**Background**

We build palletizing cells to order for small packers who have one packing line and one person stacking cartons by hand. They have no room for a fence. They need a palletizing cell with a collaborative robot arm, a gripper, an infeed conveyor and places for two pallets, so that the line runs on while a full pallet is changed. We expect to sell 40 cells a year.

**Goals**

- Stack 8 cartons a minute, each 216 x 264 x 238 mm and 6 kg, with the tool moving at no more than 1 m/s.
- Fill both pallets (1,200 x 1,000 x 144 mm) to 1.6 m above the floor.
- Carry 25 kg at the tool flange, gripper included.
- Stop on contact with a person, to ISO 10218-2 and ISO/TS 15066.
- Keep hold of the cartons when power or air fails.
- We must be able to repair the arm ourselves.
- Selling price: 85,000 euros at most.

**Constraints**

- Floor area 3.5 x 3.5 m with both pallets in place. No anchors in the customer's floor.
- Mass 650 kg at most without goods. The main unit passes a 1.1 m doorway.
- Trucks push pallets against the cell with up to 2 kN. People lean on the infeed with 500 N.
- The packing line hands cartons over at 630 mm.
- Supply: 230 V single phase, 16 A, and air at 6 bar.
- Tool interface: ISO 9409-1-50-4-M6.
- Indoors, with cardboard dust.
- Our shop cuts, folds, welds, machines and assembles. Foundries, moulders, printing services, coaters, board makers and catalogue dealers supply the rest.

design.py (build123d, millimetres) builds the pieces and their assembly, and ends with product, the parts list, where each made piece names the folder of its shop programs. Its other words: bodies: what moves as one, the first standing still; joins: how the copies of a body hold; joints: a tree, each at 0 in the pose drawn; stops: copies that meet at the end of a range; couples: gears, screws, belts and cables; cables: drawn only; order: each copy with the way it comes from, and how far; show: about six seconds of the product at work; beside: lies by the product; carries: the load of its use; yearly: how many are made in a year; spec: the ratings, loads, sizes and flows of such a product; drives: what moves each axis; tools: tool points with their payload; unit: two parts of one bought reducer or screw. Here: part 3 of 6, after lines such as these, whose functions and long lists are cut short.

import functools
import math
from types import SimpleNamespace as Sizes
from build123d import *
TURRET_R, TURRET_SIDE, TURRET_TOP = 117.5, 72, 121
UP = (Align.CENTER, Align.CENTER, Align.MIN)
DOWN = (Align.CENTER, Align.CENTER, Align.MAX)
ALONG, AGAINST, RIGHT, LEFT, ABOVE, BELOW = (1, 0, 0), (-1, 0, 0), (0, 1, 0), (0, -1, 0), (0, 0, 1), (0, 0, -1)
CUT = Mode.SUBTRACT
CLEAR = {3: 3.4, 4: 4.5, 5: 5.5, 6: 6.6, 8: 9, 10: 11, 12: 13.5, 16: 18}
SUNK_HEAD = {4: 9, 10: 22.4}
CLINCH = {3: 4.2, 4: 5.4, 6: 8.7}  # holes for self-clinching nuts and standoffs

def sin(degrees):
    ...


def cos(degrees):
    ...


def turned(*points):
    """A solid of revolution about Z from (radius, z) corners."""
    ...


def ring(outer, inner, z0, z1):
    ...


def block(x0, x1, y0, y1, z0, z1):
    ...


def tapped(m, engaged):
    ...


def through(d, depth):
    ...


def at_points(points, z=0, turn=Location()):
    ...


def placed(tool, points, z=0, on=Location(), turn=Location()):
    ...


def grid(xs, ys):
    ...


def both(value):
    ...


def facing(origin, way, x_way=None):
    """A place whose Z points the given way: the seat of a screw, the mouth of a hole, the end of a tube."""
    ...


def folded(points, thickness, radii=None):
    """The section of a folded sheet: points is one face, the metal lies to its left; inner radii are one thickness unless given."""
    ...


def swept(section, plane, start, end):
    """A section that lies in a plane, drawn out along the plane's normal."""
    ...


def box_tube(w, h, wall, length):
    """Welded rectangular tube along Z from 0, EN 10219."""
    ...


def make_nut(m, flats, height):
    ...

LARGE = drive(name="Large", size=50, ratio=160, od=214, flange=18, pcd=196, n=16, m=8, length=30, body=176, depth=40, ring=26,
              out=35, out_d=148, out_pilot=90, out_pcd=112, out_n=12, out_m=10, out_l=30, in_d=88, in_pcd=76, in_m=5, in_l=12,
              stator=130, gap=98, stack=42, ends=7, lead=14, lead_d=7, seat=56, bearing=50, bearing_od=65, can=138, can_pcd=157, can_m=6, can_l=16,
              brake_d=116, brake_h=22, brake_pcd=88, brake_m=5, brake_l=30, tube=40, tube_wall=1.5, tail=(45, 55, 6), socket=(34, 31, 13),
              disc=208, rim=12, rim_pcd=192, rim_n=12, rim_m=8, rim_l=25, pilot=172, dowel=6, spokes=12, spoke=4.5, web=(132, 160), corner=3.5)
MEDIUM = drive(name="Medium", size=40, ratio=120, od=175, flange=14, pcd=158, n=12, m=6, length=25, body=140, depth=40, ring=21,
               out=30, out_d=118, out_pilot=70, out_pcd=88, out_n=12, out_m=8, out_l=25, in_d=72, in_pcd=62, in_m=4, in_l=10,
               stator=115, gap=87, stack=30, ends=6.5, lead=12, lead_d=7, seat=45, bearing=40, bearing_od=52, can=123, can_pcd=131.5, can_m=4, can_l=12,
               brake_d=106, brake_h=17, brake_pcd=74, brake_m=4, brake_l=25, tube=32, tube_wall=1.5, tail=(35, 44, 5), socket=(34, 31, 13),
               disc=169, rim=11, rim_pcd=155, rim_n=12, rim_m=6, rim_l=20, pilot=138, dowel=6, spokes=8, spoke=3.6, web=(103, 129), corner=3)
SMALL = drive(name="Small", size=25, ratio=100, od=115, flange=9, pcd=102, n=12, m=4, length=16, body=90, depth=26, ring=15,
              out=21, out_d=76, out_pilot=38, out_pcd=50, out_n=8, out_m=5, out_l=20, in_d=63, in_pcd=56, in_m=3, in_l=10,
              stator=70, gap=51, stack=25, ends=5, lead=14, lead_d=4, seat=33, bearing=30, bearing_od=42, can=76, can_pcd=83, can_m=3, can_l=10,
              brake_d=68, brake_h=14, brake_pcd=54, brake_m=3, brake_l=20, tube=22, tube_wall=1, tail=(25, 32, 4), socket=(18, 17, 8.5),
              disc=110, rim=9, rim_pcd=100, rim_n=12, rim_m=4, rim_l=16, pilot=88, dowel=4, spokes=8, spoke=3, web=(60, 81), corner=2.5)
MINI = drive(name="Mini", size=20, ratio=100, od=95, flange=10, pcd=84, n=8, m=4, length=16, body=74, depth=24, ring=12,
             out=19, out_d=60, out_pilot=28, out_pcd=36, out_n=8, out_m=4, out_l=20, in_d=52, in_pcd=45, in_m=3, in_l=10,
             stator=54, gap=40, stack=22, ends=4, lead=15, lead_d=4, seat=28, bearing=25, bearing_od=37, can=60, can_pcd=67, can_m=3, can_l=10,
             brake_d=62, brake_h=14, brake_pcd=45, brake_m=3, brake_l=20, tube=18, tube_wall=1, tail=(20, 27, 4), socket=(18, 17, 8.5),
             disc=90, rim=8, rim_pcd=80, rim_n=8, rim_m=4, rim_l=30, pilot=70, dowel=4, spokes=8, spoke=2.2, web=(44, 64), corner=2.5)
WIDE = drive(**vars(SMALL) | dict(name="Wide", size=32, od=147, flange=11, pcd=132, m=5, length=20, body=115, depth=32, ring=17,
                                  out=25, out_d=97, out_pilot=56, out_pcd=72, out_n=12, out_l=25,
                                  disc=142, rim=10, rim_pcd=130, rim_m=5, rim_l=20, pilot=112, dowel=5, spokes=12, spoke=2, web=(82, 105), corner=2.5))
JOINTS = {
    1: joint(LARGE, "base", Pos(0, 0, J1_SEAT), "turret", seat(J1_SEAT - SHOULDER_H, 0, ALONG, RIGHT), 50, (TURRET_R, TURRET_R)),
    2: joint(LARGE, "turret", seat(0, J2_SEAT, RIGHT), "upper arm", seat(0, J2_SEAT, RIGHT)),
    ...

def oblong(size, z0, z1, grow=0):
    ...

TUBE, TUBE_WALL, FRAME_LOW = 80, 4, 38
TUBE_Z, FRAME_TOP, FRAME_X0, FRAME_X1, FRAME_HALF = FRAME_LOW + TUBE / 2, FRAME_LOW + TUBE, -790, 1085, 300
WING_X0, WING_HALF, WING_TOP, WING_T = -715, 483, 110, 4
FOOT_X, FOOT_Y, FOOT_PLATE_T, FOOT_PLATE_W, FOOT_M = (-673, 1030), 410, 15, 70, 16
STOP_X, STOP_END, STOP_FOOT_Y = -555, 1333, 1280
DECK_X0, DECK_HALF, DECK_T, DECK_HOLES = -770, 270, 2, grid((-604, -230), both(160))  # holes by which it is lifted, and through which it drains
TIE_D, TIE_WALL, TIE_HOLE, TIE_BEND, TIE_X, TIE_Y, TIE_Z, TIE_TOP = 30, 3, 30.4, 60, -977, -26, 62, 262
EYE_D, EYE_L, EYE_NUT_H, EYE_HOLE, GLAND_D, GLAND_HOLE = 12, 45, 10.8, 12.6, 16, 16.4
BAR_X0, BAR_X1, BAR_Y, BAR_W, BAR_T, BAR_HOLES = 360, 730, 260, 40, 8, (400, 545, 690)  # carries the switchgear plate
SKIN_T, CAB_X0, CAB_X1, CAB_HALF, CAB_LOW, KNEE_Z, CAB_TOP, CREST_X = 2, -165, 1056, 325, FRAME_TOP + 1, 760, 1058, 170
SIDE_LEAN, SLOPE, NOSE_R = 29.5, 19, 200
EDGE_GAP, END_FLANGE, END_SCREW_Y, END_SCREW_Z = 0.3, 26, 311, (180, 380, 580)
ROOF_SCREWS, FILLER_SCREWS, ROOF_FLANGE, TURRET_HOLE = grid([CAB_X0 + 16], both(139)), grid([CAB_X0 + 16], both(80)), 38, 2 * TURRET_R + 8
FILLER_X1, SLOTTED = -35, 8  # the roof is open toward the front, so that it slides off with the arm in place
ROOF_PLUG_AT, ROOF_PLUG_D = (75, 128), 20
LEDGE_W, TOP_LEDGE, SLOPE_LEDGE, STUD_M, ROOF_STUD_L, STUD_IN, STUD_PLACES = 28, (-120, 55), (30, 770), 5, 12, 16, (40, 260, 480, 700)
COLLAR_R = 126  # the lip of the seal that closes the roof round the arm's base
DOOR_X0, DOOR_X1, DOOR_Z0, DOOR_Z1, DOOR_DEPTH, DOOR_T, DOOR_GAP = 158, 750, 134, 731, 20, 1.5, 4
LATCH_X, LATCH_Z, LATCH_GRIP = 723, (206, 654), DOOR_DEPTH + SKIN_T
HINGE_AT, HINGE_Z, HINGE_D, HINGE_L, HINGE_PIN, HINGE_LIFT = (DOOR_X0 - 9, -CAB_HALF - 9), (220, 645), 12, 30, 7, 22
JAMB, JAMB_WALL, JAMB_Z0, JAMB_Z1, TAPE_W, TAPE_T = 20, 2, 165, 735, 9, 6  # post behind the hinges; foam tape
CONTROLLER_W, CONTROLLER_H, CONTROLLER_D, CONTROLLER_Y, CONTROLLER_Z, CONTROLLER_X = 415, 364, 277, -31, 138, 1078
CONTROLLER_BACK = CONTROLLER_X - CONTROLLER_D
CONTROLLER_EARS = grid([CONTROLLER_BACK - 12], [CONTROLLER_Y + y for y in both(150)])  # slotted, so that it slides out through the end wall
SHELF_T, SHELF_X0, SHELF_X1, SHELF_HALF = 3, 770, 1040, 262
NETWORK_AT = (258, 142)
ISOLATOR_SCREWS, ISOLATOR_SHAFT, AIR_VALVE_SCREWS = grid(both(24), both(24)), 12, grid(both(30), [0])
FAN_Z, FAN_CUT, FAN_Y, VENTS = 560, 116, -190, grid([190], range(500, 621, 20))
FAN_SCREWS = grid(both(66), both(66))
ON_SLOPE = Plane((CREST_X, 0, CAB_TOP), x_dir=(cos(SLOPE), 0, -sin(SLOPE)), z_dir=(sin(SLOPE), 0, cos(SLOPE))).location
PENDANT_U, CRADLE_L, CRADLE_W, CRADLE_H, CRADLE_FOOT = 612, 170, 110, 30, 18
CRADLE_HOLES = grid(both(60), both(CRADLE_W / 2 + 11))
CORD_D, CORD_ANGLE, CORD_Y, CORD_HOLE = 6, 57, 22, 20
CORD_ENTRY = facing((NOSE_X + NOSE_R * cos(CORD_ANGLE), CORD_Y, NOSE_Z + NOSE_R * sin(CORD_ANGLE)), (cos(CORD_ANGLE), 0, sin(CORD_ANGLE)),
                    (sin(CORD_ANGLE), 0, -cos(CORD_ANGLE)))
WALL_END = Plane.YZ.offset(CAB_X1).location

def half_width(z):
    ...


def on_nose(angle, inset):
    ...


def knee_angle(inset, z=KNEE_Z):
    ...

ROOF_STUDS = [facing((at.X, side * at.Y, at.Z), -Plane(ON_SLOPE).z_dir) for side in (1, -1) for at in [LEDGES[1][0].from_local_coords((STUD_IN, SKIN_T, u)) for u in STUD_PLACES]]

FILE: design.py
def make_roof():
    """Top, slope and end wall in one rolled sheet; its edges follow the leaning sides."""
    t, start = SKIN_T, 90 - SLOPE
    corner = (CAB_X1, CAB_TOP - (CAB_X1 - CREST_X) * sin(SLOPE) / cos(SLOPE))
    run = (on_nose(start, 0)[0] - CREST_X) / cos(SLOPE)
    w0, w1, knee = half_width(CAB_TOP - t), half_width(on_nose(start, t)[1]), knee_angle(t)
    with BuildPart() as roof:
        add(swept(folded([(CAB_X1, CAB_LOW), corner, (CREST_X, CAB_TOP), (CAB_X0, CAB_TOP)], t, [NOSE_R - t, t]), Plane.XZ, *both(CAB_HALF)))
        for side in both(1):
            add(block(CAB_X0 - 1, CREST_X + 3, side * w0, side * (CAB_HALF + 9), CAB_TOP - 9, CAB_TOP + 1), mode=CUT)
            with BuildSketch(Plane(ON_SLOPE).offset(1)):
                Polygon((2, side * w0), (run, side * w1), (run, side * (CAB_HALF + 9)), (2, side * (CAB_HALF + 9)), align=None)
            extrude(amount=t + 2, dir=-Plane(ON_SLOPE).z_dir, mode=CUT)
            cuts = []
            for k in range(5):
                a, w = start + (knee - start) * k / 4, w1 + (CAB_HALF - w1) * k / 4
                (xa, za), (xb, zb) = on_nose(a, -1), on_nose(a, t + 1)
                cuts.append(Wire.make_polygon([(xa, side * w, za), (xb, side * w, zb), (xb, side * (CAB_HALF + 9), zb), (xa, side * (CAB_HALF + 9), za)]))
            add(Solid.make_loft(cuts), mode=CUT)
        with BuildSketch(Plane.XY.offset(CAB_TOP)):
            with Locations((CAB_X0, 0)):
                SlotCenterToCenter(-2 * CAB_X0, TURRET_HOLE)
            with Locations(*ROOF_SCREWS):
                SlotOverall(SLOTTED, CLEAR[4] + 0.5)
        extrude(amount=-t, mode=CUT)
        add(placed(through(CLINCH[4], t), [(PENDANT_U + x, y) for x, y in CRADLE_HOLES], on=ON_SLOPE), mode=CUT)
        add([ring(CORD_HOLE, 0, -4, 1).moved(CORD_ENTRY), *[ring(STUD_M, 0, 0, t).moved(stud) for stud in ROOF_STUDS]], mode=CUT)
        add(placed(through(CLEAR[5], t), grid(both(END_SCREW_Y), END_SCREW_Z), on=WALL_END) + placed(through(GLAND_HOLE, t), [NETWORK_AT], on=WALL_END), mode=CUT)
        add(block(CAB_X1 - t, CAB_X1, CONTROLLER_Y - CONTROLLER_W / 2 - 2, CONTROLLER_Y + CONTROLLER_W / 2 + 2, CONTROLLER_Z - 1, CONTROLLER_Z + CONTROLLER_H + 2),
            mode=CUT)
        add(placed(through(ROOF_PLUG_D, t), [ROOF_PLUG_AT], CAB_TOP), mode=CUT)
    return roof.part


def make_roof_filler():
    with BuildPart() as filler:
        with BuildSketch():
            with Locations((CAB_X0, 0)):
                Rectangle(FILLER_X1 - CAB_X0, TURRET_HOLE - 1, align=(Align.MIN, Align.CENTER))
            Circle(TURRET_HOLE / 2, mode=CUT)
            with Locations(*FILLER_SCREWS):
                Circle(CLEAR[5] / 2, mode=CUT)
        extrude(amount=SKIN_T)
    return filler.part


def make_roof_stud():
    """Self-clinching, its head flush with the roof."""
    with BuildPart() as stud:
        Cylinder(STUD_M / 2, ROOF_STUD_L, align=UP)
        chamfer(stud.edges().sort_by(Axis.Z)[-1], 0.6)
    return stud.part


def make_flange_nut():
    """DIN 6923 M5."""
    with BuildPart() as nut:
        add([make_nut(STUD_M, 8, 5), ring(11.8, STUD_M, 0, 1)])
    return nut.part


def make_roof_seal():
    """A V-ring, stretched on the base's green ring; z = 0 is the roof's underside, which bends its lip down."""
    r = TURRET_R - 1
    with BuildPart() as seal:
        add(turned((r, -18), (r + 5, -18), (r + 5, -9), (COLLAR_R, -1), (COLLAR_R, 0.5), (COLLAR_R - 2, 0.5), (r + 2, -7), (r, -7)))
    return seal.part


def make_controller_seal():
    """Foam tape inside the end wall, over and beside the controller, which presses into its edge."""
    half, top = CONTROLLER_W / 2 - 2, CONTROLLER_H - 2
    with BuildPart() as seal:
        add(block(-TAPE_T, 0, *both(half + TAPE_W), 0, top + TAPE_W))
        add(block(-TAPE_T, 0, *both(half), 0, top), mode=CUT)
    return seal.part


def make_door_jamb():
    with BuildPart() as jamb:
        add(box_tube(JAMB, JAMB, JAMB_WALL, JAMB_Z1 - JAMB_Z0))
    return jamb.part


def make_deck():
    with BuildPart() as deck:
        add(block(DECK_X0, CAB_X0 - 3, -DECK_HALF, DECK_HALF, 0, DECK_T))
        add(placed(through(12, DECK_T), DECK_HOLES, DECK_T), mode=CUT)
    return deck.part


def make_door():
    """A tray with four flanges; z = 0 is its outer face."""
    w, h, back, t = (DOOR_X1 - DOOR_X0) / 2, (DOOR_Z1 - DOOR_Z0) / 2, DOOR_GAP - DOOR_DEPTH, DOOR_T
    with BuildPart() as door:
        add(swept(folded([(w, back), (w, 0), (-w, 0), (-w, back)], t), Plane.XZ, *both(h - 2 * t)))
        add(swept(folded([(h, back), (h, 0), (-h, 0), (-h, back)], t), Plane.YZ, *both(w - 2 * t)))
        add(placed(through(GLAND_HOLE, t), [(LATCH_X - DOOR_X0 - w, z - DOOR_Z0 - h) for z in LATCH_Z]), mode=CUT)
    return door.part


def make_door_seal():
    """Foam tape on the side; the door's rim presses a third into it."""
    w, h = DOOR_X1 - DOOR_X0, DOOR_Z1 - DOOR_Z0
    with BuildPart() as seal:
        with BuildSketch(Plane.XZ.offset(CAB_HALF)):
            with Locations((DOOR_X0 + w / 2, DOOR_Z0 + h / 2)):
                Rectangle(w + 5, h + 5)
                Rectangle(w + 5 - 2 * TAPE_W, h + 5 - 2 * TAPE_W, mode=CUT)
        extrude(amount=TAPE_T)
    return seal.part


def make_hinge_half(fixed):
    """Weld-on barrel: the lower half has the pin and a lug to the side, the upper one a lug to the door."""
    with BuildPart() as half:
        if fixed:
            add([ring(HINGE_D, 0, -HINGE_L, 0), ring(HINGE_PIN, 0, 0, HINGE_LIFT), block(-2, 2, 0, -CAB_HALF - HINGE_AT[1], -HINGE_L, -1)])
        else:
            add([ring(HINGE_D, 0, 0, HINGE_L), block(0, DOOR_X0 - HINGE_AT[0], -2, 2, 1, HINGE_L)])
            add(ring(HINGE_PIN + 0.1, 0, 0, HINGE_LIFT + 1), mode=CUT)
    return half.part


def make_latch_housing():
    with BuildPart() as housing:
        with BuildSketch():
            SlotOverall(52, 28, rotation=90)
        extrude(amount=6)
        fillet(housing.edges().group_by(Axis.Z)[-1], 2.5)
        add(ring(GLAND_D, 0, 0.5 - LATCH_GRIP, 0))
        add(ring(10.2, 0, -LATCH_GRIP, 6), mode=CUT)
    return housing.part


def make_latch_insert():
    with BuildPart() as insert:
        add([ring(10, 0, -LATCH_GRIP, 4), block(-3, 3, -3, 3, -LATCH_GRIP - 3, -LATCH_GRIP), block(-1.5, 1.5, -4.5, 4.5, 4, 8)])
        add(ring(4, 0, -LATCH_GRIP - 3, 8 - LATCH_GRIP), mode=CUT)
    return insert.part


def make_latch_cam():
    """Its bent wings are the ramps that draw the door onto its seal."""
    face = [(-10, -3.5), (-5, 0), (5, 0), (10, -3.5)]
    with BuildPart() as cam:
        with BuildSketch(Plane.YZ.shift_origin((0, 0, -LATCH_GRIP)).offset(-8)):
            Polygon(*[(y, z - 3) for y, z in face], *face[::-1], align=None)
        extrude(amount=38)
        with BuildSketch(Plane.XY.offset(-LATCH_GRIP)):
            Rectangle(6.05, 6.05)
        extrude(amount=-3, mode=CUT)
    return cam.part


def make_shelf():
    with BuildPart() as shelf:
        y0, y1 = both(SHELF_HALF)
        add(swept(folded([(y1, FRAME_TOP), (y1, CONTROLLER_Z), (y0, CONTROLLER_Z), (y0, FRAME_TOP)], SHELF_T), Plane.YZ, SHELF_X0, SHELF_X1))
        add(placed(through(CLINCH[6], SHELF_T), CONTROLLER_EARS, CONTROLLER_Z), mode=CUT)
    return shelf.part


CONTROLLER_FACE = Plane.YZ.offset(CONTROLLER_X).location
CONTROLLER_FAN, CONTROLLER_SWITCH, CONTROLLER_LOCK = (-88, 316), (120, 412), (150, 308)


def make_controller():
    y0, y1 = CONTROLLER_Y - CONTROLLER_W / 2, CONTROLLER_Y + CONTROLLER_W / 2
    with BuildPart() as controller:
        add(block(CONTROLLER_BACK, CONTROLLER_X, y0, y1, CONTROLLER_Z, CONTROLLER_Z + CONTROLLER_H))
        fillet(controller.edges().filter_by(Axis.Z).group_by(Axis.X)[-1], 4)
        add(block(CONTROLLER_EARS[0][0] - 10, CONTROLLER_BACK, y0 + 20, y1 - 20, CONTROLLER_Z, CONTROLLER_Z + 3))
        add(placed(oblong((40 + CLEAR[6], CLEAR[6]), 0, 3), [(x - 20, y) for x, y in CONTROLLER_EARS], CONTROLLER_Z), mode=CUT)
        add(placed(block(-3.5, 3.5, -29, 29, -4, 0), grid(range(-188, 9, 13), (197, 436)), on=CONTROLLER_FACE), mode=CUT)  # vents
        add(placed(through(92, 8), [CONTROLLER_FAN], on=CONTROLLER_FACE), mode=CUT)
        add(placed(block(-38, 38, -38, 38, 0, 5) + ring(62, 0, 5, 12), [CONTROLLER_SWITCH], on=CONTROLLER_FACE))
    return controller.part


def make_fan_guard():
    with BuildPart() as guard:
        with BuildSketch():
            for r in (46, 38, 30, 22):
                Circle(r)
                Circle(r - 4, mode=CUT)
            with PolarLocations(42, 4, 45):
                SlotOverall(46, 5)
        extrude(amount=3)
    return guard.part


def make_main_switch():
    with BuildPart() as knob:
        add(turned((0, 0), (21, 0), (20, 10), (0, 10)))
        with BuildSketch(Plane.XY.offset(10)):
            SlotOverall(42, 16)
        extrude(amount=14)
    return knob.part


def make_controller_lock():
    with BuildPart() as lock:
        add(turned((0, 0), (13, 0), (11, 5), (0, 5)))
        add(block(-1, 1, -5, 5, 2, 5), mode=CUT)
    return lock.part


def make_gland(bore):
    r = GLAND_D / 2
    with BuildPart() as gland:
        add(turned((bore / 2, -12), (r, -12), (r, 0), (r + 3, 0), (r + 3, 14), (bore / 2 + 2, 20), (bore / 2, 20)))
    return gland.part


def make_roof_plug():
    r = ROOF_PLUG_D / 2
    with BuildPart() as plug:
        add(turned((0, -8), (r - 1, -8), (r + 1.2, -3.5), (r + 1.2, -SKIN_T), (r + 0.3, -SKIN_T), (r + 0.3, 0), (14, 0), (13, 9), (9, 13), (0, 13)))
    return plug.part


def make_cord_grommet():
    """Slit rubber. Its hole passes the pendant's plug, and the cord slides out through it from a coil in the cabinet, as far as its clamp lets it."""
    r, bore = CORD_HOLE / 2, CORD_D / 2
    with BuildPart() as grommet:
        add(turned((bore, -7), (r - 1, -7), (r + 2, -4.3), (r + 2, -SKIN_T - 0.3), (r + 0.3, -SKIN_T - 0.3), (r + 0.3, 0), (r + 2.5, 0), (r + 1, 2), (bore, 2.5)))
    return grommet.part


def make_isolator():
    with BuildPart() as switch:
        add(block(-30, 30, -35, 35, -SKIN_T - 62, -SKIN_T))
        add(placed(through(4, 12), ISOLATOR_SCREWS, -SKIN_T), mode=CUT)
    return switch.part


def make_isolator_handle():
    with BuildPart() as handle:
        with BuildSketch():
            RectangleRounded(64, 64, 4)
            with Locations(*ISOLATOR_SCREWS):
                Circle(CLEAR[4] / 2, mode=CUT)
        extrude(amount=4)
        Cylinder(ISOLATOR_SHAFT / 2 - 1, SKIN_T, align=DOWN)
        add(make_main_switch().moved(Pos(0, 0, 4)))
    return handle.part


def make_air_valve():
    with BuildPart() as valve:
        add([block(-20, 20, -30, 30, 0, 40), block(-38, 38, -10, 10, 0, 3), ring(34, 0, 40, 58)])  # body, bracket, knob
        add(placed(through(CLEAR[4], 3), AIR_VALVE_SCREWS, 3), mode=CUT)
    return valve.part


def make_cradle():
    w, foot = CRADLE_W / 2, CRADLE_W / 2 + CRADLE_FOOT
    with BuildPart() as cradle:
        add(swept(folded([(-foot, 0), (2 - w, 0), (2 - w, CRADLE_H - 2), (w - 2, CRADLE_H - 2), (w - 2, 0), (foot, 0)], SKIN_T), Plane.YZ, *both(CRADLE_L / 2)))
        add(placed(through(CLEAR[4], SKIN_T), CRADLE_HOLES, SKIN_T) + placed(through(12, SKIN_T), grid(both(55), [0]), CRADLE_H), mode=CUT)
    return cradle.part


PENDANT_TOP, STOP_BUTTON = 68, (-158, 48, 62)

def make_pendant():
    """Tablet in its holder; z = 0 lies on the cradle, into which two pegs drop."""
    with BuildPart() as pendant:
        with BuildSketch():
            RectangleRounded(215, 140, 16)
        extrude(amount=PENDANT_TOP - 18)
        add([block(-50, 50, y, 1.4 * y, 26, 42) for y in both(55)], mode=CUT)  # hand grips
        with BuildSketch(Plane.XY.offset(PENDANT_TOP - 18)):
            RectangleRounded(280, 192, 20)
        extrude(amount=18)
        chamfer(pendant.edges().group_by(Axis.Z)[-1], 4)
        add(placed(block(-12, 12, -14, 14, -12, 0), grid(both(122), both(74)), PENDANT_TOP - 18))  # corner clamps
        add(block(-115, 115, -80, 80, PENDANT_TOP - 1, PENDANT_TOP), mode=CUT)
        add(block(STOP_BUTTON[0] - 22, -100, STOP_BUTTON[1] - 24, STOP_BUTTON[1] + 22, 22, STOP_BUTTON[2]))
        add(placed(through(11.6, 12), grid(both(55), [0])))
    return pendant.part


def make_pendant_screen():
    with BuildPart() as screen:
        add(block(-114, 114, -79, 79, PENDANT_TOP - 1, PENDANT_TOP))
    return screen.part


def make_stop_collar():
    with BuildPart() as collar:
        add(ring(30, 0, 0, 12))
    return collar.part


def make_stop_button():
    with BuildPart() as button:
        add(turned((0, 12), (9, 12), (9, 16), (15, 16), (15, 24), (10, 28), (0, 29)))
    return button.part


# Switchgear on its plate behind the door; z = 0 is the plate's face, and its y is the height above the floor.
PANEL_X0, PANEL_X1, PANEL_Y, PANEL_TOP, PANEL_T, PANEL_EDGE = 345, 745, 228, 720, 3, 30
PANEL_FOOT = FRAME_TOP + BAR_T
ON_PANEL = Plane.XZ.offset(-PANEL_Y).location
DIN_Z, DIN_X0, DIN_X1, DIN_SCREWS = (610, 430), 355, 735, (363, 727)  # EN 60715 rail, 35 x 7.5
AIR_UNIT_AT, AIR_UNIT_SCREWS = (430, 260), grid(both(55), [32])
DIN_HOLES, AIR_UNIT_HOLES = grid(DIN_SCREWS, DIN_Z), [(AIR_UNIT_AT[0] + x, AIR_UNIT_AT[1] + y) for x, y in AIR_UNIT_SCREWS]
# Two screws clamp the inner end of the pendant's cord to the plate, so that a pull on the cord does not reach its plug
CORD_CLAMP_AT, CORD_CLAMP_SCREWS, CORD_CLAMP_L, CORD_CLAMP_W, CORD_CLAMP_H = (715, 505), grid(both(10), [0]), 30, 16, 12
CORD_CLAMP_HOLES = [(CORD_CLAMP_AT[0] + x, CORD_CLAMP_AT[1] + y) for x, y in CORD_CLAMP_SCREWS]
# name: rail, x of its middle, width, height, depth
GEAR = {"Breaker": (0, 447, 36, 88, 72), "Power supply": (0, 495, 50, 125, 115), "Safety relay": (0, 536, 22.5, 100, 112),
        "PLC": (0, 608, 110, 100, 75), "Router": (0, 692, 40, 100, 90), "Terminal row": (1, 440, 120, 56, 48), "Inverter": (1, 640, 72, 142, 130)}


def make_switchgear_plate():
    t, low = PANEL_T, PANEL_FOOT + 3 * PANEL_T
    with BuildPart() as plate:
        add(swept(folded([(PANEL_X0, PANEL_Y + PANEL_EDGE), (PANEL_X0, PANEL_Y), (PANEL_X1, PANEL_Y), (PANEL_X1, PANEL_Y + PANEL_EDGE)], t), Plane.XY, low, PANEL_TOP))
        add(swept(folded([(PANEL_Y, low + 5), (PANEL_Y, PANEL_FOOT), (BAR_Y + BAR_W / 2, PANEL_FOOT)], t), Plane.YZ, PANEL_X0 + 3 * t, PANEL_X1 - 3 * t))
        add(placed(through(CLEAR[6], t), grid(BAR_HOLES, [BAR_Y]), PANEL_FOOT + t), mode=CUT)
        add(placed(through(CLINCH[4], t), DIN_HOLES + AIR_UNIT_HOLES + CORD_CLAMP_HOLES, on=ON_PANEL), mode=CUT)
    return plate.part


def make_cord_clamp():
    """Base and saddle, with the rubber insert that the screws squeeze round the cord, are drawn as one piece"""
    with BuildPart() as clamp:
        with BuildSketch():
            RectangleRounded(CORD_CLAMP_L, CORD_CLAMP_W, 3)
            with Locations(*CORD_CLAMP_SCREWS):
                Circle(CLEAR[4] / 2, mode=CUT)
        extrude(amount=CORD_CLAMP_H)
        with Locations((0, 0, CORD_CLAMP_H / 2)):
            Cylinder(CORD_D / 2, CORD_CLAMP_W, rotation=(90, 0, 0), mode=CUT)
    return clamp.part


def make_din_rail():
    hat = [(-17.5, 7.5), (-12.5, 7.5), (-12.5, 1), (12.5, 1), (12.5, 7.5), (17.5, 7.5), (17.5, 6.5), (13.5, 6.5), (13.5, 0), (-13.5, 0), (-13.5, 6.5), (-17.5, 6.5)]
    with BuildPart() as rail:
        with BuildSketch(Plane.YZ.offset(DIN_X0)):
            Polygon(*hat[::-1], align=None)
        extrude(amount=DIN_X1 - DIN_X0)
        add(placed(through(CLEAR[4], 1), grid(DIN_SCREWS, [0]), 1), mode=CUT)
    return rail.part


def make_switchgear(name):
    _, _, width, height, depth = GEAR[name]
    with BuildPart() as device:
        add([block(*both(width / 2), *both(height / 2), 4, 0.7 * depth), block(*both(width / 2), *both(height / 4), 4, depth)])
        with BuildSketch(Plane.YZ):  # its clip: two barbs with a lead-in catch behind the rail's flanges
            Polygon((-18, 4), (18, 4), (16.9, 6.4), (17.55, 6.45), (17.55, 7.5), (-17.55, 7.5), (-17.55, 6.45), (-16.9, 6.4), align=None)
        extrude(amount=width / 2, both=True, mode=CUT)
    return device.part


def make_air_unit():
    with BuildPart() as unit:
        add([block(-65, 65, 22, 42, 0, 3), block(-45, 45, -22, 22, 0, 52), block(-45, 45, 22, 30, 0, 3)])
        add([Solid.make_cylinder(18, 75, Plane((20, -22, 28), z_dir=LEFT)), Solid.make_cylinder(15, 35, Plane((20, 22, 28), z_dir=RIGHT)),
             ring(36, 0, 52, 66).moved(Pos(20, 0))])  # bowl, knob, gauge
        add(block(-38, -12, -52, -22, 14, 42))  # pressure switch
        add(placed(through(CLEAR[4], 3), AIR_UNIT_SCREWS, 3), mode=CUT)
    return unit.part


EARTH_STUD_H = 14


def make_earth_stud():
    """Flanged weld stud with its ring terminal and nuts."""
    with BuildPart() as stud:
        add(turned((0, 0), (8, 0), (8, 2), (6, 2), (6, 10), (3, 10), (3, EARTH_STUD_H), (0, EARTH_STUD_H)))
    return stud.part


def make_filter_fan():
    with BuildPart() as fan:
        add([block(*both(FAN_CUT / 2 + 16), *both(FAN_CUT / 2 + 16), -6, 0), block(*both(FAN_CUT / 2 - 0.5), *both(FAN_CUT / 2 - 0.5), 0, 45)])
        add(placed(block(-52, 52, -3, 3, -6, -3), grid([0], range(-48, 49, 12))) + [ring(FAN_CUT - 8, 40, -3, 45)] + placed(through(CLEAR[4], 6), FAN_SCREWS), mode=CUT)
    return fan.part


def make_photo_eye():
    """Its lens stands back in the hole of its tab."""
    with BuildPart() as eye:
        add(ring(EYE_D, 0, 0.5 - BED_T, EYE_L))
    return eye.part


# ---- Conveyor: it runs along y, and x = 0 is its middle ----
CONVEYOR = Pos(-1242, 0, 0)
BED_HALF, BED_Y0, BED_Y1, BED_LOW, BED_TOP, BED_T, BED_FLANGE = 322, -805, -27, 444, 642, 3, 30
BED_INNER = BED_HALF - BED_T
LEG, LEG_WALL, LEG_X, LEG_Y, LEG_LOW, LEG_TOP = 60, 4, 314, (-747, -65), 110, 432
BRACE_W, BRACE_H, BRACE_WALL, BRACE_Z = 40, 80, 3, 218
CHEEK_T, CHEEK_LOW, CHEEK_TOP_W, CHEEK_LOW_W, CHEEK_SCREWS = 4, 335, 76, 48, (355, 405)
CHAIN_PITCH, CHAIN_ROLLER, CHAIN_X = 12.7, 8.51, 295  # 08B-1
ROLLER_D, ROLLER_HUB, ROLLER_Z, ROLLER_TEETH, WHEEL_TEETH = 50, 32, 603, 12, 15
ROLLER_Y = [-768 + 6 * CHAIN_PITCH * k for k in range(10)]
DRIVE_AT, PIVOT_AT, SHAFT_D = (-200, 502), (-616, 504), 20
SLOTS, SLOT_Z, SLOT_H = ((-545, -420), (-405, -262)), 535, 10.5  # in the webs
SNUB_AT = (SLOTS[1][1] - SLOT_H / 2, SLOT_Z)  # at the end of its slot, the snub idler wraps the chain 123 degrees round the drive sprocket
# The tensioner swings across the chain's slack run on an arm, which its pivot screw and a bolt in an arc slot clamp to the web.
# Angles are the arm's above level. From a new chain it takes up 33, or 2%; its whole swing is four pitches, so that two links can then come out
ARM_L, ARM_END, ARM_NEW, ARM_SWING, ARM_LOCK_AT, ARM_LOCK_M, ARM_SLOT, CHAIN_LINKS = 70, 16, 10.6, (-17, 28), (-567, 504), 6, 7.2, 132
TENSION_AT = (PIVOT_AT[0] - ARM_L * cos(ARM_NEW), PIVOT_AT[1] + ARM_L * sin(ARM_NEW))
IDLER_M, IDLER_WASHERS = 10, ((10.5, 40, 1.5), (10.5, 20, 2))
BEARING_SPAN, BEARING_H, KEY_W, KEY_L, KEY_DEPTH = 90, 35, 6, 25, 3.5  # UCFL204; DIN 6885 keys
SHAFT_HALF, BEARING_BOLTS = BED_HALF + BEARING_H, [(DRIVE_AT[0] + y, DRIVE_AT[1]) for y in both(BEARING_SPAN / 2)]
GEARBOX_X, GEARBOX_W, MOTOR_OFFSET, STAY_AT, STAY_D = 160, 80, -35, (-115, 502), 30
STAY_L = BED_INNER - GEARBOX_X - GEARBOX_W / 2
GUIDE_FACE, GUIDE_T, GUIDE_H, GUIDE_Z, GUIDE_Y0, GUIDE_Y1 = 137, 12, 45, 698, -785, -70
LINER_T, LINER_LIP, LINER_W, LINER_SCREWS = 5, 3, 22, (-579, -395)  # the black channel that wraps each guide rail
GUIDE_IN = GUIDE_FACE + LINER_T
POST_X, POST_Y, POST_D, POST_H, CLAMP_D, CLAMP_H, ROD_D, ROD_L = BED_HALF + 14, (-762, -225), 28, 33, 32, 52, 12, 390
STUD_L, RELIEF_W, RELIEF_D, STAY_ENGAGED = 11.5, 2.5, 6.2, 13
STAY_TOMMY, ROD_TOMMY = (6, -60), (4, ROD_L - 8)  # cross holes by which they are screwed tight; a pin in the rod's then keeps it in its clamp
END_STOP_Z, END_STOP_EAR, END_STOP_SCREWS, END_STOP_LIP = (526, 620, 668), 50, grid([BED_Y1 - 28], (545, 590)), 20
# Two eyes on the outer channel look across, over the rollers and under the guide, at the front of the first carton and the tail of the second
EYE_X, EYE_Y, EYE_Z, EYE_TAB_W, EYE_TAB_TOP = -BED_HALF - 2 * BED_T, (-50, -425), 657, 36, 671
END_STOP_Y = BED_Y1 + 2 * BED_T + 1
GUARD_W, GUARD_DROP, COMB_LOW, GUARD_SCREWS = 46, 24, 566, grid((-730, -425, -120), [BED_TOP - 16])
SPROCKET_GUARD_X, SPROCKET_GUARD_TOP, UNDER_SCREWS = 265, 576, grid([POST_X + 2], (-650, -170))
GUARD_SLOTS, SHIELD_SCREWS = ((DRIVE_AT, SHAFT_D + 4), (STAY_AT, STAY_D + 4)), grid((-240, -160), [562])
GUARD_Y0, GUARD_Y1, GUARD_TOP = BED_Y0 + 3, BED_Y1 - 5, BED_TOP - 1
STRIP_X, STRIP_W, STRIP_H, STRIP_Y0, STRIP_Y1, STRIP_SCREWS = 300, 30, 5, -790, -60, grid([309], (-654, -349, -196))  # keeps the chain on the rollers' teeth
# A plate shuts the drive side's slots from inside, and keeps the snub idler in its place; the tensioner's arm is as thick
SLOT_COVER_T, SLOT_COVER_SCREWS = 10, grid([-448], (550, 520))
IDLER_SEAT = BED_INNER - SLOT_COVER_T
# Clips hold the leads of the eyes and the earth behind the rear brace and in the outer channel; the tie's plate is screwed to that brace too
BRACE_CLIPS, WEB_CLIPS, LEAD_CLIP_BORE, LEAD_CLIP_OFF, LEAD_CLIP_WALL, LEAD_CLIP_T = (100, -200), [(-69, 506), (-405, 472)], 10, 13, 2.3, 1.6
TIE_SCREWS, TIE_PLATE_X, TIE_PLATE_H, TIE_SLOT, BRACE_M = (225, 185), (170, 280), 60, 20, 6
BRACE_BACK = LEG_Y[1] + BRACE_W / 2
TIE_PLATE_T = TIE_Y - TIE_D / 2 - BRACE_BACK
WEB_HOLES = [(-791, 543), (-777, 533), (-766, 504), (-715, 504), (-791, 463), (-665, 504), (-558, 535), (-426, 472), (-44, 463),
             ARM_LOCK_AT, *SLOT_COVER_SCREWS, *WEB_CLIPS]  # the same in both webs; the spare ones are too small for a finger


def on_web(side, y, z, x=BED_HALF):
    return facing((side * x, y, z), (side, 0, 0), RIGHT)


def make_conveyor_side(side):
    """side 1 is the drive side, toward the robot."""
    t, out = BED_T, BED_HALF + BED_FLANGE
    holes = [(CLEAR[8], grid(ROLLER_Y, [ROLLER_Z])), (SHAFT_D + 6, [DRIVE_AT]), (CLEAR[10], BEARING_BOLTS), (CLINCH[6], END_STOP_SCREWS), (CLEAR[6], WEB_HOLES)]
    if side > 0:
        holes += [(CLEAR[8], [STAY_AT]), (CLEAR[IDLER_M], [PIVOT_AT]), (CLEAR[4], GUARD_SCREWS)]
    with BuildPart() as channel:
        path = [(side * out, BED_TOP), (side * BED_INNER, BED_TOP), (side * BED_INNER, BED_LOW), (side * out, BED_LOW)]
        add(swept(folded(path[::side], t), Plane.XZ, -BED_Y1, -BED_Y0))
        add([through(d, t).moved(on_web(side, y, z)) for d, places in holes for y, z in places], mode=CUT)
        add(placed(through(CLEAR[8], t), grid([side * POST_X], POST_Y), BED_TOP) + placed(through(CLINCH[4], t), UNDER_SCREWS * (side > 0), BED_LOW + t), mode=CUT)
        with BuildSketch(Plane.YZ.offset(side * BED_HALF)):
            for y0, y1 in SLOTS:
                with Locations(((y0 + y1) / 2, SLOT_Z)):
                    SlotOverall(y1 - y0, SLOT_H)
        extrude(amount=-side * t, mode=CUT)
    return channel.part


def make_leg():
    with BuildPart() as leg:
        add(box_tube(LEG, LEG, LEG_WALL, LEG_TOP - LEG_LOW))
        add([through(CLEAR[8], LEG_WALL).moved(facing((LEG / 2, 0, z - LEG_LOW), ALONG)) for z in CHEEK_SCREWS], mode=CUT)
    return leg.part


def brace_threads():
    return [facing((BRACE_W / 2, 0, x + LEG_X - LEG / 2), ALONG) for x in TIE_SCREWS + BRACE_CLIPS]


def make_leg_brace():
    """Both braces are drilled alike."""
    with BuildPart() as brace:
        add(box_tube(BRACE_W, BRACE_H, BRACE_WALL, 2 * LEG_X - LEG))
        add([through(BRACE_M, BRACE_WALL).moved(place) for place in brace_threads()], mode=CUT)
    return brace.part


def make_tie_plate():
    """x is the conveyor's. The upright slots leave frame and conveyor to be levelled each by itself."""
    x0, x1 = TIE_PLATE_X
    with BuildPart() as plate:
        with BuildSketch():
            with Locations(((x0 + x1) / 2, 0)):
                RectangleRounded(x1 - x0, TIE_PLATE_H, 5)
            with Locations(*grid(TIE_SCREWS, [0])):
                SlotCenterToCenter(TIE_SLOT, CLEAR[BRACE_M], rotation=90, mode=CUT)
        extrude(amount=TIE_PLATE_T)
    return plate.part


def make_lead_clip():
    """Rubber-lined P-clip; band and lining are drawn as one piece"""
    r = LEAD_CLIP_BORE / 2 + LEAD_CLIP_WALL
    with BuildPart() as clip:
        add(block(-6, 6, -6, LEAD_CLIP_OFF, 0, LEAD_CLIP_T))
        with Locations((0, LEAD_CLIP_OFF, r + 0.1)):
            Cylinder(r, 14, rotation=(0, 90, 0))
            Cylinder(LEAD_CLIP_BORE / 2, 14, rotation=(0, 90, 0), mode=CUT)
        add(ring(CLEAR[BRACE_M], 0, 0, LEAD_CLIP_T), mode=CUT)
    return clip.part


def make_leg_cheek():
    """Joins a leg to the channel above it; x = 0 lies on the leg."""
    t, bend = CHEEK_T, BED_LOW - 3 * CHEEK_T
    with BuildPart() as cheek:
        with BuildSketch(Plane.YZ):
            Polygon((-CHEEK_LOW_W / 2, CHEEK_LOW), (CHEEK_LOW_W / 2, CHEEK_LOW), (CHEEK_TOP_W / 2, bend), (-CHEEK_TOP_W / 2, bend), align=None)
            with Locations(*grid([0], CHEEK_SCREWS)):
                Circle(CLEAR[8] / 2, mode=CUT)
        extrude(amount=t)
        add(swept(folded([(t, bend), (t, BED_LOW), (-26, BED_LOW)], t), Plane.XZ, *both(CHEEK_TOP_W / 2)))
    return cheek.part


def make_leg_insert():
    bore = LEG - 2 * LEG_WALL
    with BuildPart() as insert:
        with BuildSketch():
            RectangleRounded(LEG, LEG, 2 * LEG_WALL)
        extrude(amount=-5)
        with BuildSketch():
            RectangleRounded(bore - 1.5, bore - 1.5, LEG_WALL)
        extrude(amount=30)
        for z in (6, 15, 24):
            with BuildSketch(Plane.XY.offset(z)):
                RectangleRounded(bore + 0.04, bore + 0.04, LEG_WALL)  # ribs, 0.6 proud until the tube folds them; drawn as fitted
            extrude(amount=2)
        add(ring(FOOT_M, 0, -5, 30), mode=CUT)
    return insert.part


def pitch_r(teeth):
    return teeth * CHAIN_PITCH / 2 / math.pi


@functools.cache
def chain_run():
    """The chain's line in (y, z): over all rollers, round the drive sprocket, the other way round the snub idler, and round the tensioner."""
    wheels = [((ROLLER_Y[0], ROLLER_Z), ROLLER_TEETH), ((ROLLER_Y[-1], ROLLER_Z), ROLLER_TEETH), (DRIVE_AT, WHEEL_TEETH), (SNUB_AT, -WHEEL_TEETH),
              (TENSION_AT, WHEEL_TEETH)]
    wheels, spans, edges = [(Vector(*at), pitch_r(teeth)) for at, teeth in wheels], [], []
    for (a, ra), (b, rb) in zip(wheels, wheels[1:] + wheels[:1]):
        normal = (b - a).normalized().rotate(Axis.Z, math.degrees(math.acos((ra - rb) / (b - a).length)))
        spans.append((a + normal * ra, b + normal * rb))
    for (start, end), (following, _) in zip(spans, spans[1:] + spans[:1]):
        edges += [Edge.make_line(start, end), Edge.make_tangent_arc(end, end - start, following)]
    return Wire(edges)


@functools.cache
def chain_pins():
    return [chain_run() @ (k / CHAIN_LINKS) for k in range(CHAIN_LINKS)]


def make_chain():
    with BuildPart() as chain:
        band = Face(chain_run().offset_2d(5.5), [chain_run().offset_2d(-5.5)])
        add([swept(band, Plane.XY, z, z + 1.6) for z in (-5.6, 4)])  # the link plates as two bands
        add(placed(ring(CHAIN_ROLLER, 0, -4, 4), [(p.X, p.Y) for p in chain_pins()]))
    return chain.part


def in_mesh(at, teeth):
    """The place of a sprocket, turned so that the chain's nearest roller lies in a gap; its Z is the conveyor's x."""
    near = [p - Vector(*at) for p in chain_pins() if (p - Vector(*at)).length < pitch_r(teeth) + 1]
    pin = near[len(near) // 2]
    return CONVEYOR * Plane.YZ.location * Location((*at, 0), math.degrees(math.atan2(pin.Y, pin.X)))


def sprocket_teeth(teeth):
    root, tip = pitch_r(teeth) - CHAIN_ROLLER / 2, pitch_r(teeth) + 1.5
    with BuildPart(mode=Mode.PRIVATE) as wheel:
        with BuildSketch(Plane.XY.offset(CHAIN_X)):
            Circle(root)
            with PolarLocations(0, teeth, 180 / teeth):
                Polygon((root - 1, -1.6), (tip, -0.6), (tip, 0.6), (root - 1, 1.6), align=None)
        extrude(amount=3.5, both=True)
    return wheel.part


def make_roller():
    with BuildPart() as roller:
        add([ring(ROLLER_D, 0, 6 - BED_INNER, BED_INNER - GUARD_W - 3), ring(ROLLER_HUB, 0, 0, CHAIN_X + 8), sprocket_teeth(ROLLER_TEETH)])
        add(ring(14.2, 0, *both(BED_INNER)), mode=CUT)
    return roller.part


def make_roller_axle():
    with BuildPart() as axle:
        add(ring(14, 0, *both(BED_INNER)))
        add([ring(8, 0, z, z * (1 - 16 / BED_INNER)) for z in both(BED_INNER)], mode=CUT)
    return axle.part


def keyway(x):
    return block(0, SHAFT_D / 2 + KEY_W - KEY_DEPTH + 0.3, *both(KEY_W / 2), x - 60, x + 60)


KEY_X = (GEARBOX_X, CHAIN_X - 10)
SET_M, SET_L, SET_HUB, SET_SPROCKET, SET_INSERT = 6, 6, GEARBOX_X - GEARBOX_W / 2 - 8, CHAIN_X - 14, BEARING_H - 5


def set_screw_at(z):
    """A set screw that bears on the shaft, a quarter turn from the keys."""
    return facing((0, SHAFT_D / 2 + SET_L, z), RIGHT)


def set_screw_hole(z):
    return ring(SET_M, 0, -SET_L - 2, 10).moved(set_screw_at(z))


def make_drive_sprocket():
    with BuildPart() as sprocket:
        add([sprocket_teeth(WHEEL_TEETH), ring(42, 0, CHAIN_X - 24, CHAIN_X)])
        add([ring(SHAFT_D, 0, 0, BED_HALF), keyway(CHAIN_X), set_screw_hole(SET_SPROCKET)], mode=CUT)
    return sprocket.part


def make_idler():
    with BuildPart() as idler:
        add([sprocket_teeth(WHEEL_TEETH), ring(36, 0, CHAIN_X - 7, CHAIN_X + 7)])
        add(ring(20.2, 0, 0, BED_HALF), mode=CUT)
    return idler.part


def make_idler_stud():
    with BuildPart() as stud:
        add([ring(20, 0, CHAIN_X - 10, IDLER_SEAT), ring(26, 0, CHAIN_X - 10, CHAIN_X - 7.2), ring(26, 0, CHAIN_X + 7.2, IDLER_SEAT)])
        add(ring(IDLER_M, 0, IDLER_SEAT - 16, IDLER_SEAT), mode=CUT)
    return stud.part


def make_slot_cover():
    """x is the conveyor's y, and y is the height."""
    y0, y1 = SLOTS[0][0] - 3, SNUB_AT[0] + 16
    with BuildPart() as cover:
        with BuildSketch() as outline:
            with Locations(((y0 + y1) / 2, SLOT_Z)):
                Rectangle(y1 - y0, 30)
            with Locations((SLOT_COVER_SCREWS[0][0], SLOT_Z)):
                Rectangle(24, 50)
            fillet(outline.vertices(), 4)
            for holes, d in (([SNUB_AT], CLEAR[IDLER_M]), (SLOT_COVER_SCREWS, 6)):
                with Locations(*holes):
                    Circle(d / 2, mode=CUT)
        extrude(amount=SLOT_COVER_T)
    return cover.part


def make_tension_arm():
    """The pivot is its origin and the tensioner lies toward -x; z = 0 bears the idler's stud, whose screw is sunk in the other face."""
    lock, (low, high) = ARM_LOCK_AT[0] - PIVOT_AT[0], ARM_SWING
    with BuildPart() as arm:
        with BuildSketch():
            with Locations((0, 0), (-ARM_L, 0)):
                Circle(ARM_END)
            with Locations(*[(lock * cos(a), lock * sin(a)) for a in (low, (low + high) / 2, high)]):
                Circle(12)
            make_hull()
            SlotArc(CenterArc((0, 0), lock, low, high - low, mode=Mode.PRIVATE), ARM_SLOT, mode=CUT)
            Circle(IDLER_M / 2, mode=CUT)
        extrude(amount=SLOT_COVER_T)
        with Locations((-ARM_L, 0, SLOT_COVER_T)):
            CounterSinkHole(CLEAR[IDLER_M] / 2, SUNK_HEAD[IDLER_M] / 2, counter_sink_angle=90)
    return arm.part


def make_carriage_bolt():
    """DIN 603 M6 x 20; its square neck runs in the arm's slot."""
    with BuildPart() as bolt:
        add([turned((0, 0), (8, 0), (8, 0.8), (5, 2.7), (0, 3.5)), block(-3, 3, -3, 3, -4, 0), ring(ARM_LOCK_M, 0, -20, 0)])
    return bolt.part


def make_key():
    with BuildPart() as key:
        with BuildSketch(Plane.YZ.offset(SHAFT_D / 2 - KEY_DEPTH)):
            SlotOverall(KEY_L, KEY_W, rotation=90)
        extrude(amount=KEY_W)
    return key.part


def make_drive_shaft():
    with BuildPart() as shaft:
        Cylinder(SHAFT_D / 2, 2 * SHAFT_HALF)
        chamfer(shaft.edges().filter_by(GeomType.CIRCLE), 1)
        add([make_key().moved(Pos(0, 0, x)) for x in KEY_X], mode=CUT)
    return shaft.part


def make_bearing_housing():
    with BuildPart() as housing:
        with BuildSketch():
            Circle(30)
            with Locations(*grid(both(BEARING_SPAN / 2), [0])):
                Circle(11.5)
            make_hull()
            with Locations(*grid(both(BEARING_SPAN / 2), [0])):
                Circle(6, mode=CUT)
        extrude(amount=11)
        add(turned((0, 11), (30, 11), (27, 25), (0, 25)))
        add(ring(30.2, 0, 0, 25), mode=CUT)
    return housing.part


def make_bearing_insert():
    with BuildPart() as insert:
        add(ring(30, SHAFT_D, 2, BEARING_H))
        add(set_screw_hole(SET_INSERT), mode=CUT)
    return insert.part


def make_gearmotor():
    """Worm gearbox on the shaft, its motor hanging down; X is the conveyor's y, Y is up, and Z the shaft."""
    x0, x1 = GEARBOX_X - GEARBOX_W / 2, GEARBOX_X + GEARBOX_W / 2
    stay = STAY_AT[0] - DRIVE_AT[0]
    down = Plane((MOTOR_OFFSET, -50, GEARBOX_X), z_dir=LEFT).location
    with BuildPart() as gearmotor:
        add([block(-70, 50, -50, 50, x0, x1), block(40, stay + 14, -14, 14, x1 - 20, x1)])
        add(turned((0, 0), (40, 0), (40, 28), (60, 28), (60, 44), (56, 46), (56, 172), (69, 172), (69, 232), (60, 246), (0, 246)).moved(down))
        add([block(54, 66, -1.5, 1.5, 50, 170).moved(down * Rot(0, 0, a)) for a in range(0, 360, 20)])  # fins
        add(block(MOTOR_OFFSET - 115, MOTOR_OFFSET - 50, -195, -110, GEARBOX_X - 40, GEARBOX_X + 40))  # terminal box
        add([ring(35.4, 0, x0, x1), ring(8, 0, x1 - 16, x1).moved(Pos(stay, 0))], mode=CUT)
    return gearmotor.part


def make_gearmotor_hub():
    with BuildPart() as hub:
        add(ring(35, SHAFT_D, SET_HUB - 7, GEARBOX_X + GEARBOX_W / 2 + 2))
        add([keyway(GEARBOX_X), set_screw_hole(SET_HUB)], mode=CUT)
    return hub.part


def stud_outline(z):
    """An M8 stud below a shoulder at z, with its relief."""
    return [(0, z - STUD_L), (3.2, z - STUD_L), (4, z + 0.8 - STUD_L), (4, z - RELIEF_W), (RELIEF_D / 2, z - RELIEF_W), (RELIEF_D / 2, z)]


def tommy_hole(d, z):
    return ring(d, 0, -20, 20).moved(facing((0, 0, z), RIGHT))


def make_motor_stay():
    with BuildPart() as stay:
        add(turned(*stud_outline(-STAY_L), (STAY_D / 2, -STAY_L), (STAY_D / 2, 0), (0, 0)))
        add([tapped(8, STAY_ENGAGED), tommy_hole(*STAY_TOMMY)], mode=CUT)
    return stay.part


def make_chain_guard():
    """Covers the chain's upper run; its inner wall is a comb that drops over the rollers' hubs."""
    top, inner = GUARD_TOP, BED_INNER - GUARD_W
    with BuildPart() as guard:
        add(swept(folded([(BED_INNER, top - GUARD_DROP), (BED_INNER, top), (inner, top), (inner, COMB_LOW)], SKIN_T), Plane.XZ, -GUARD_Y1, -GUARD_Y0))
        with BuildSketch(Plane.YZ.offset(inner)):
            with Locations(*grid(ROLLER_Y, [COMB_LOW])):
                SlotCenterToCenter(2 * (ROLLER_Z - COMB_LOW), ROLLER_HUB + 4, rotation=90)
        extrude(amount=SKIN_T, mode=CUT)
        add([through(CLINCH[4], SKIN_T).moved(on_web(1, y, z, BED_INNER)) for y, z in GUARD_SCREWS] + placed(through(CLEAR[4], SKIN_T), STRIP_SCREWS, top), mode=CUT)
    return guard.part


def make_chain_strip():
    with BuildPart() as strip:
        add(block(*both(STRIP_W / 2), STRIP_Y0, STRIP_Y1, *both(STRIP_H / 2)))
        add(placed(through(CLEAR[5], STRIP_H), [(x - STRIP_X, y) for x, y in STRIP_SCREWS], STRIP_H / 2), mode=CUT)
    return strip.part


def make_sprocket_guard():
    """Closes the chain's room from below, from the inside and at both ends; unscrewed, with its shield off, it sinks onto the braces and lays the chain open."""
    t, x, web, low, out = SKIN_T, SPROCKET_GUARD_X, BED_INNER - 3, BED_LOW - SKIN_T, BED_HALF + BED_FLANGE
    y0, y1 = GUARD_Y0 - 1 - t, GUARD_Y1 + 1 + t
    with BuildPart() as guard:
        add(swept(folded([(x, low + 10), (x, low), (out - 2, low)], t), Plane.XZ, 3 * t - y1, -y0 - 3 * t))
        add(swept(folded([(web, y1), (x, y1), (x, y0), (web, y0)], t), Plane.XY, low + 3 * t, SPROCKET_GUARD_TOP))
        add([block(x + 3 * t, web, y, y + t, SPROCKET_GUARD_TOP, GUARD_TOP) for y in (y0, y1 - t)])
        add([block(LEG_X - LEG / 2 - 2, out, y - LEG / 2 - 2, y + LEG / 2 + 2, low, BED_LOW) for y in LEG_Y], mode=CUT)  # room for the legs
        add([block(web, out, a, b, low, BED_LOW) for a, b in ((y0, LEG_Y[0] + CHEEK_TOP_W / 2 + 2), (LEG_Y[1] - CHEEK_TOP_W / 2 - 2, y1))], mode=CUT)
        with BuildSketch(Plane.YZ.offset(x)):
            for (y, z), width in GUARD_SLOTS:
                with Locations((y, SPROCKET_GUARD_TOP)):
                    SlotCenterToCenter(2 * (SPROCKET_GUARD_TOP - z), width, rotation=90)
            with Locations(*SHIELD_SCREWS):
                Circle(CLINCH[4] / 2)
        extrude(amount=t, mode=CUT)
        add(placed(through(CLEAR[4], SKIN_T), UNDER_SCREWS, BED_LOW), mode=CUT)
    return guard.part


def make_shaft_shield():
    """Shuts the guard's two slots over the shaft and the stay; unscrewed, it slides off along the conveyor."""
    y0, step, y1, top = SHIELD_SCREWS[0][0] - 12, STAY_AT[0] - STAY_D, STAY_AT[0] + STAY_D, SPROCKET_GUARD_TOP
    shaft, stay = [z + width / 2 for (_, z), width in GUARD_SLOTS]
    with BuildPart() as shield:
        with BuildSketch(Plane.YZ.offset(SPROCKET_GUARD_X)) as outline:
            Polygon((y0, shaft), (step, shaft), (step, stay), (y1, stay), (y1, top), (y0, top), align=None)
            fillet(outline.vertices(), 2)
            with Locations(*SHIELD_SCREWS):
                Circle(CLEAR[4] / 2, mode=CUT)
        extrude(amount=-SKIN_T)
    return shield.part


def make_end_stop():
    (low, ear, top), x, y = END_STOP_Z, BED_HALF + BED_T, END_STOP_Y
    with BuildPart() as stop:
        add(swept(folded([(x, y - END_STOP_EAR), (x, y), (-x, y), (-x, y - END_STOP_EAR)], BED_T), Plane.XY, low, ear))
        add(swept(folded([(y, low), (y, top - BED_T), (y + END_STOP_LIP, top - BED_T)], BED_T), Plane.YZ, *both(BED_HALF - 2 * BED_T - 20)))
        add([through(CLEAR[6], BED_T).moved(on_web(side, at, z, x)) for side in both(1) for at, z in END_STOP_SCREWS], mode=CUT)
    return stop.part


def make_eye_tab():
    """Welded on the outer channel or inside a pallet stop, it carries an eye's nut. The eye is its origin, and its y is up."""
    with BuildPart() as tab:
        with BuildSketch() as outline:
            with Locations((0, BED_TOP - EYE_Z)):
                Rectangle(EYE_TAB_W, EYE_TAB_TOP - BED_TOP, align=(Align.CENTER, Align.MIN))
            fillet(outline.vertices().group_by(Axis.Y)[-1], 5)
            Circle(EYE_HOLE / 2, mode=CUT)
        extrude(amount=BED_T)
    return tab.part


def make_guide_rail():
    with BuildPart() as rail:
        add(block(*both(GUIDE_T / 2), GUIDE_Y0, GUIDE_Y1, *both(GUIDE_H / 2)))
        add([through(m, GUIDE_T).moved(facing((GUIDE_T / 2, y, 0), ALONG)) for m, y in grid([8], POST_Y) + grid([4], LINER_SCREWS)], mode=CUT)
    return rail.part


def liner_section():
    """Its web lies on x = 0, and its lips reach toward +x."""
    half, lips = GUIDE_H / 2 + 1, LINER_W - LINER_T
    return [(0, half), (lips, half), (lips, half + LINER_LIP), (-LINER_T, half + LINER_LIP), (-LINER_T, -half - LINER_LIP), (lips, -half - LINER_LIP), (lips, -half), (0, -half)]


def make_guide_liner():
    with BuildPart() as liner:
        with BuildSketch(Plane.XZ.offset(-GUIDE_Y1)):
            Polygon(*liner_section(), align=None)
        extrude(amount=GUIDE_Y1 - GUIDE_Y0)
        sunk = turned((0, 0), (SUNK_HEAD[4] / 2, 0), (CLEAR[4] / 2, (CLEAR[4] - SUNK_HEAD[4]) / 2), (CLEAR[4] / 2, -LINER_T), (0, -LINER_T))
        add([sunk.moved(facing((-LINER_T, y, 0), AGAINST)) for y in LINER_SCREWS], mode=CUT)
    return liner.part


def make_guide_rod():
    with BuildPart() as rod:
        add(turned(*stud_outline(0), (ROD_D / 2, 0), (ROD_D / 2, ROD_L - 1), (ROD_D / 2 - 1, ROD_L), (0, ROD_L)))
        add(tommy_hole(*ROD_TOMMY), mode=CUT)
    return rod.part


def make_guide_post():
    with BuildPart() as post:
        add(ring(POST_D, CLEAR[8], 0, POST_H))
    return post.part


def make_guide_clamp():
    rod = GUIDE_Z - BED_TOP - POST_H
    with BuildPart() as clamp:
        add(turned((0, 0), (15, 0), (CLAMP_D / 2, 8), (CLAMP_D / 2, rod + 12), (11, CLAMP_H), (0, CLAMP_H)))
        add([ring(8, 0, 0, 13), ring(8, 0, rod, CLAMP_H), ring(ROD_D + 0.1, 0, -20, 20).moved(facing((0, 0, rod), ALONG))], mode=CUT)
    return clamp.part


# ---- What the cell works on ----
PALLET_L, PALLET_W, PALLET_H, PLANK_W, PLANK_T = 1200, 1000, 144, 116, 22
PALLET_X0, PALLET_Y0 = STOP_X + TUBE / 2, WING_HALF  # against stop and guide
CARTON_L, CARTON_W, CARTON_H, CARTON_GAP = 264, 216, 238, 4
PALLET_X1 = PALLET_X0 + PALLET_L


def make_pallet():
    xs, ys = [k * (PALLET_L - 120) / 2 for k in range(3)], [k * (PALLET_W - PLANK_W) / 4 for k in range(5)]
    with BuildPart() as pallet:
        add([block(0, PALLET_L, y, y + PLANK_W, PALLET_H - PLANK_T, PALLET_H) for y in ys] + [block(0, PALLET_L, y, y + PLANK_W, 0, PLANK_T) for y in ys[::2]])
        add([block(x, x + 120, 0, PALLET_W, PALLET_H - 2 * PLANK_T, PALLET_H - PLANK_T) for x in xs])
        add([block(x, x + 120, y, y + PLANK_W, PLANK_T, PALLET_H - 2 * PLANK_T) for x in xs for y in ys[::2]])
    return pallet.part


def make_carton():
    with BuildPart() as carton:
        Box(CARTON_W - CARTON_GAP, CARTON_L - CARTON_GAP, CARTON_H, align=UP)
        with Locations((0, 0, CARTON_H)):
            Box(2, CARTON_L, 2, mode=CUT)  # where the flaps meet
    return carton.part


def carton_layer(level, missing=0):
    """Four rows on the far pallet, turned alternately; the first row lacks its last cartons while the layer is being laid."""
    places, y = [], PALLET_Y0
    for row in range(4):
        along, across, count = (CARTON_L, CARTON_W, 4) if row % 2 else (CARTON_W, CARTON_L, 5)
        places += [Location((PALLET_X1 - along * (k + 0.5), y + across / 2, PALLET_H + level * CARTON_H), 90 * (row % 2)) for k in range(0 if row else missing, count)]
        y += across + (PALLET_W - 2 * CARTON_L - 2 * CARTON_W) / 3
    return places


# ---- Where the copies stand ----
SIZES, MOTORS, CENTRE, SIDES = (LARGE, MEDIUM, WIDE, SMALL, MINI), (LARGE, MEDIUM, SMALL, MINI), [(0, 0)], both(1)
NUT_H, THIN_NUT_H = 14.8, 8  # M16


def each(piece, places):
    return [place * piece for place in places]


def of_size(s):
    return [j for j in JOINTS.values() if j.size is s]


def with_motor(s):
    return [j for j in JOINTS.values() if j.size.motor is s]


def fixed(s, points=CENTRE, z=0, turn=Location()):
    """Places on the housing side of every joint of one size."""
    return [j.fixed * place for j in of_size(s) for place in at_points(points, z, turn)]
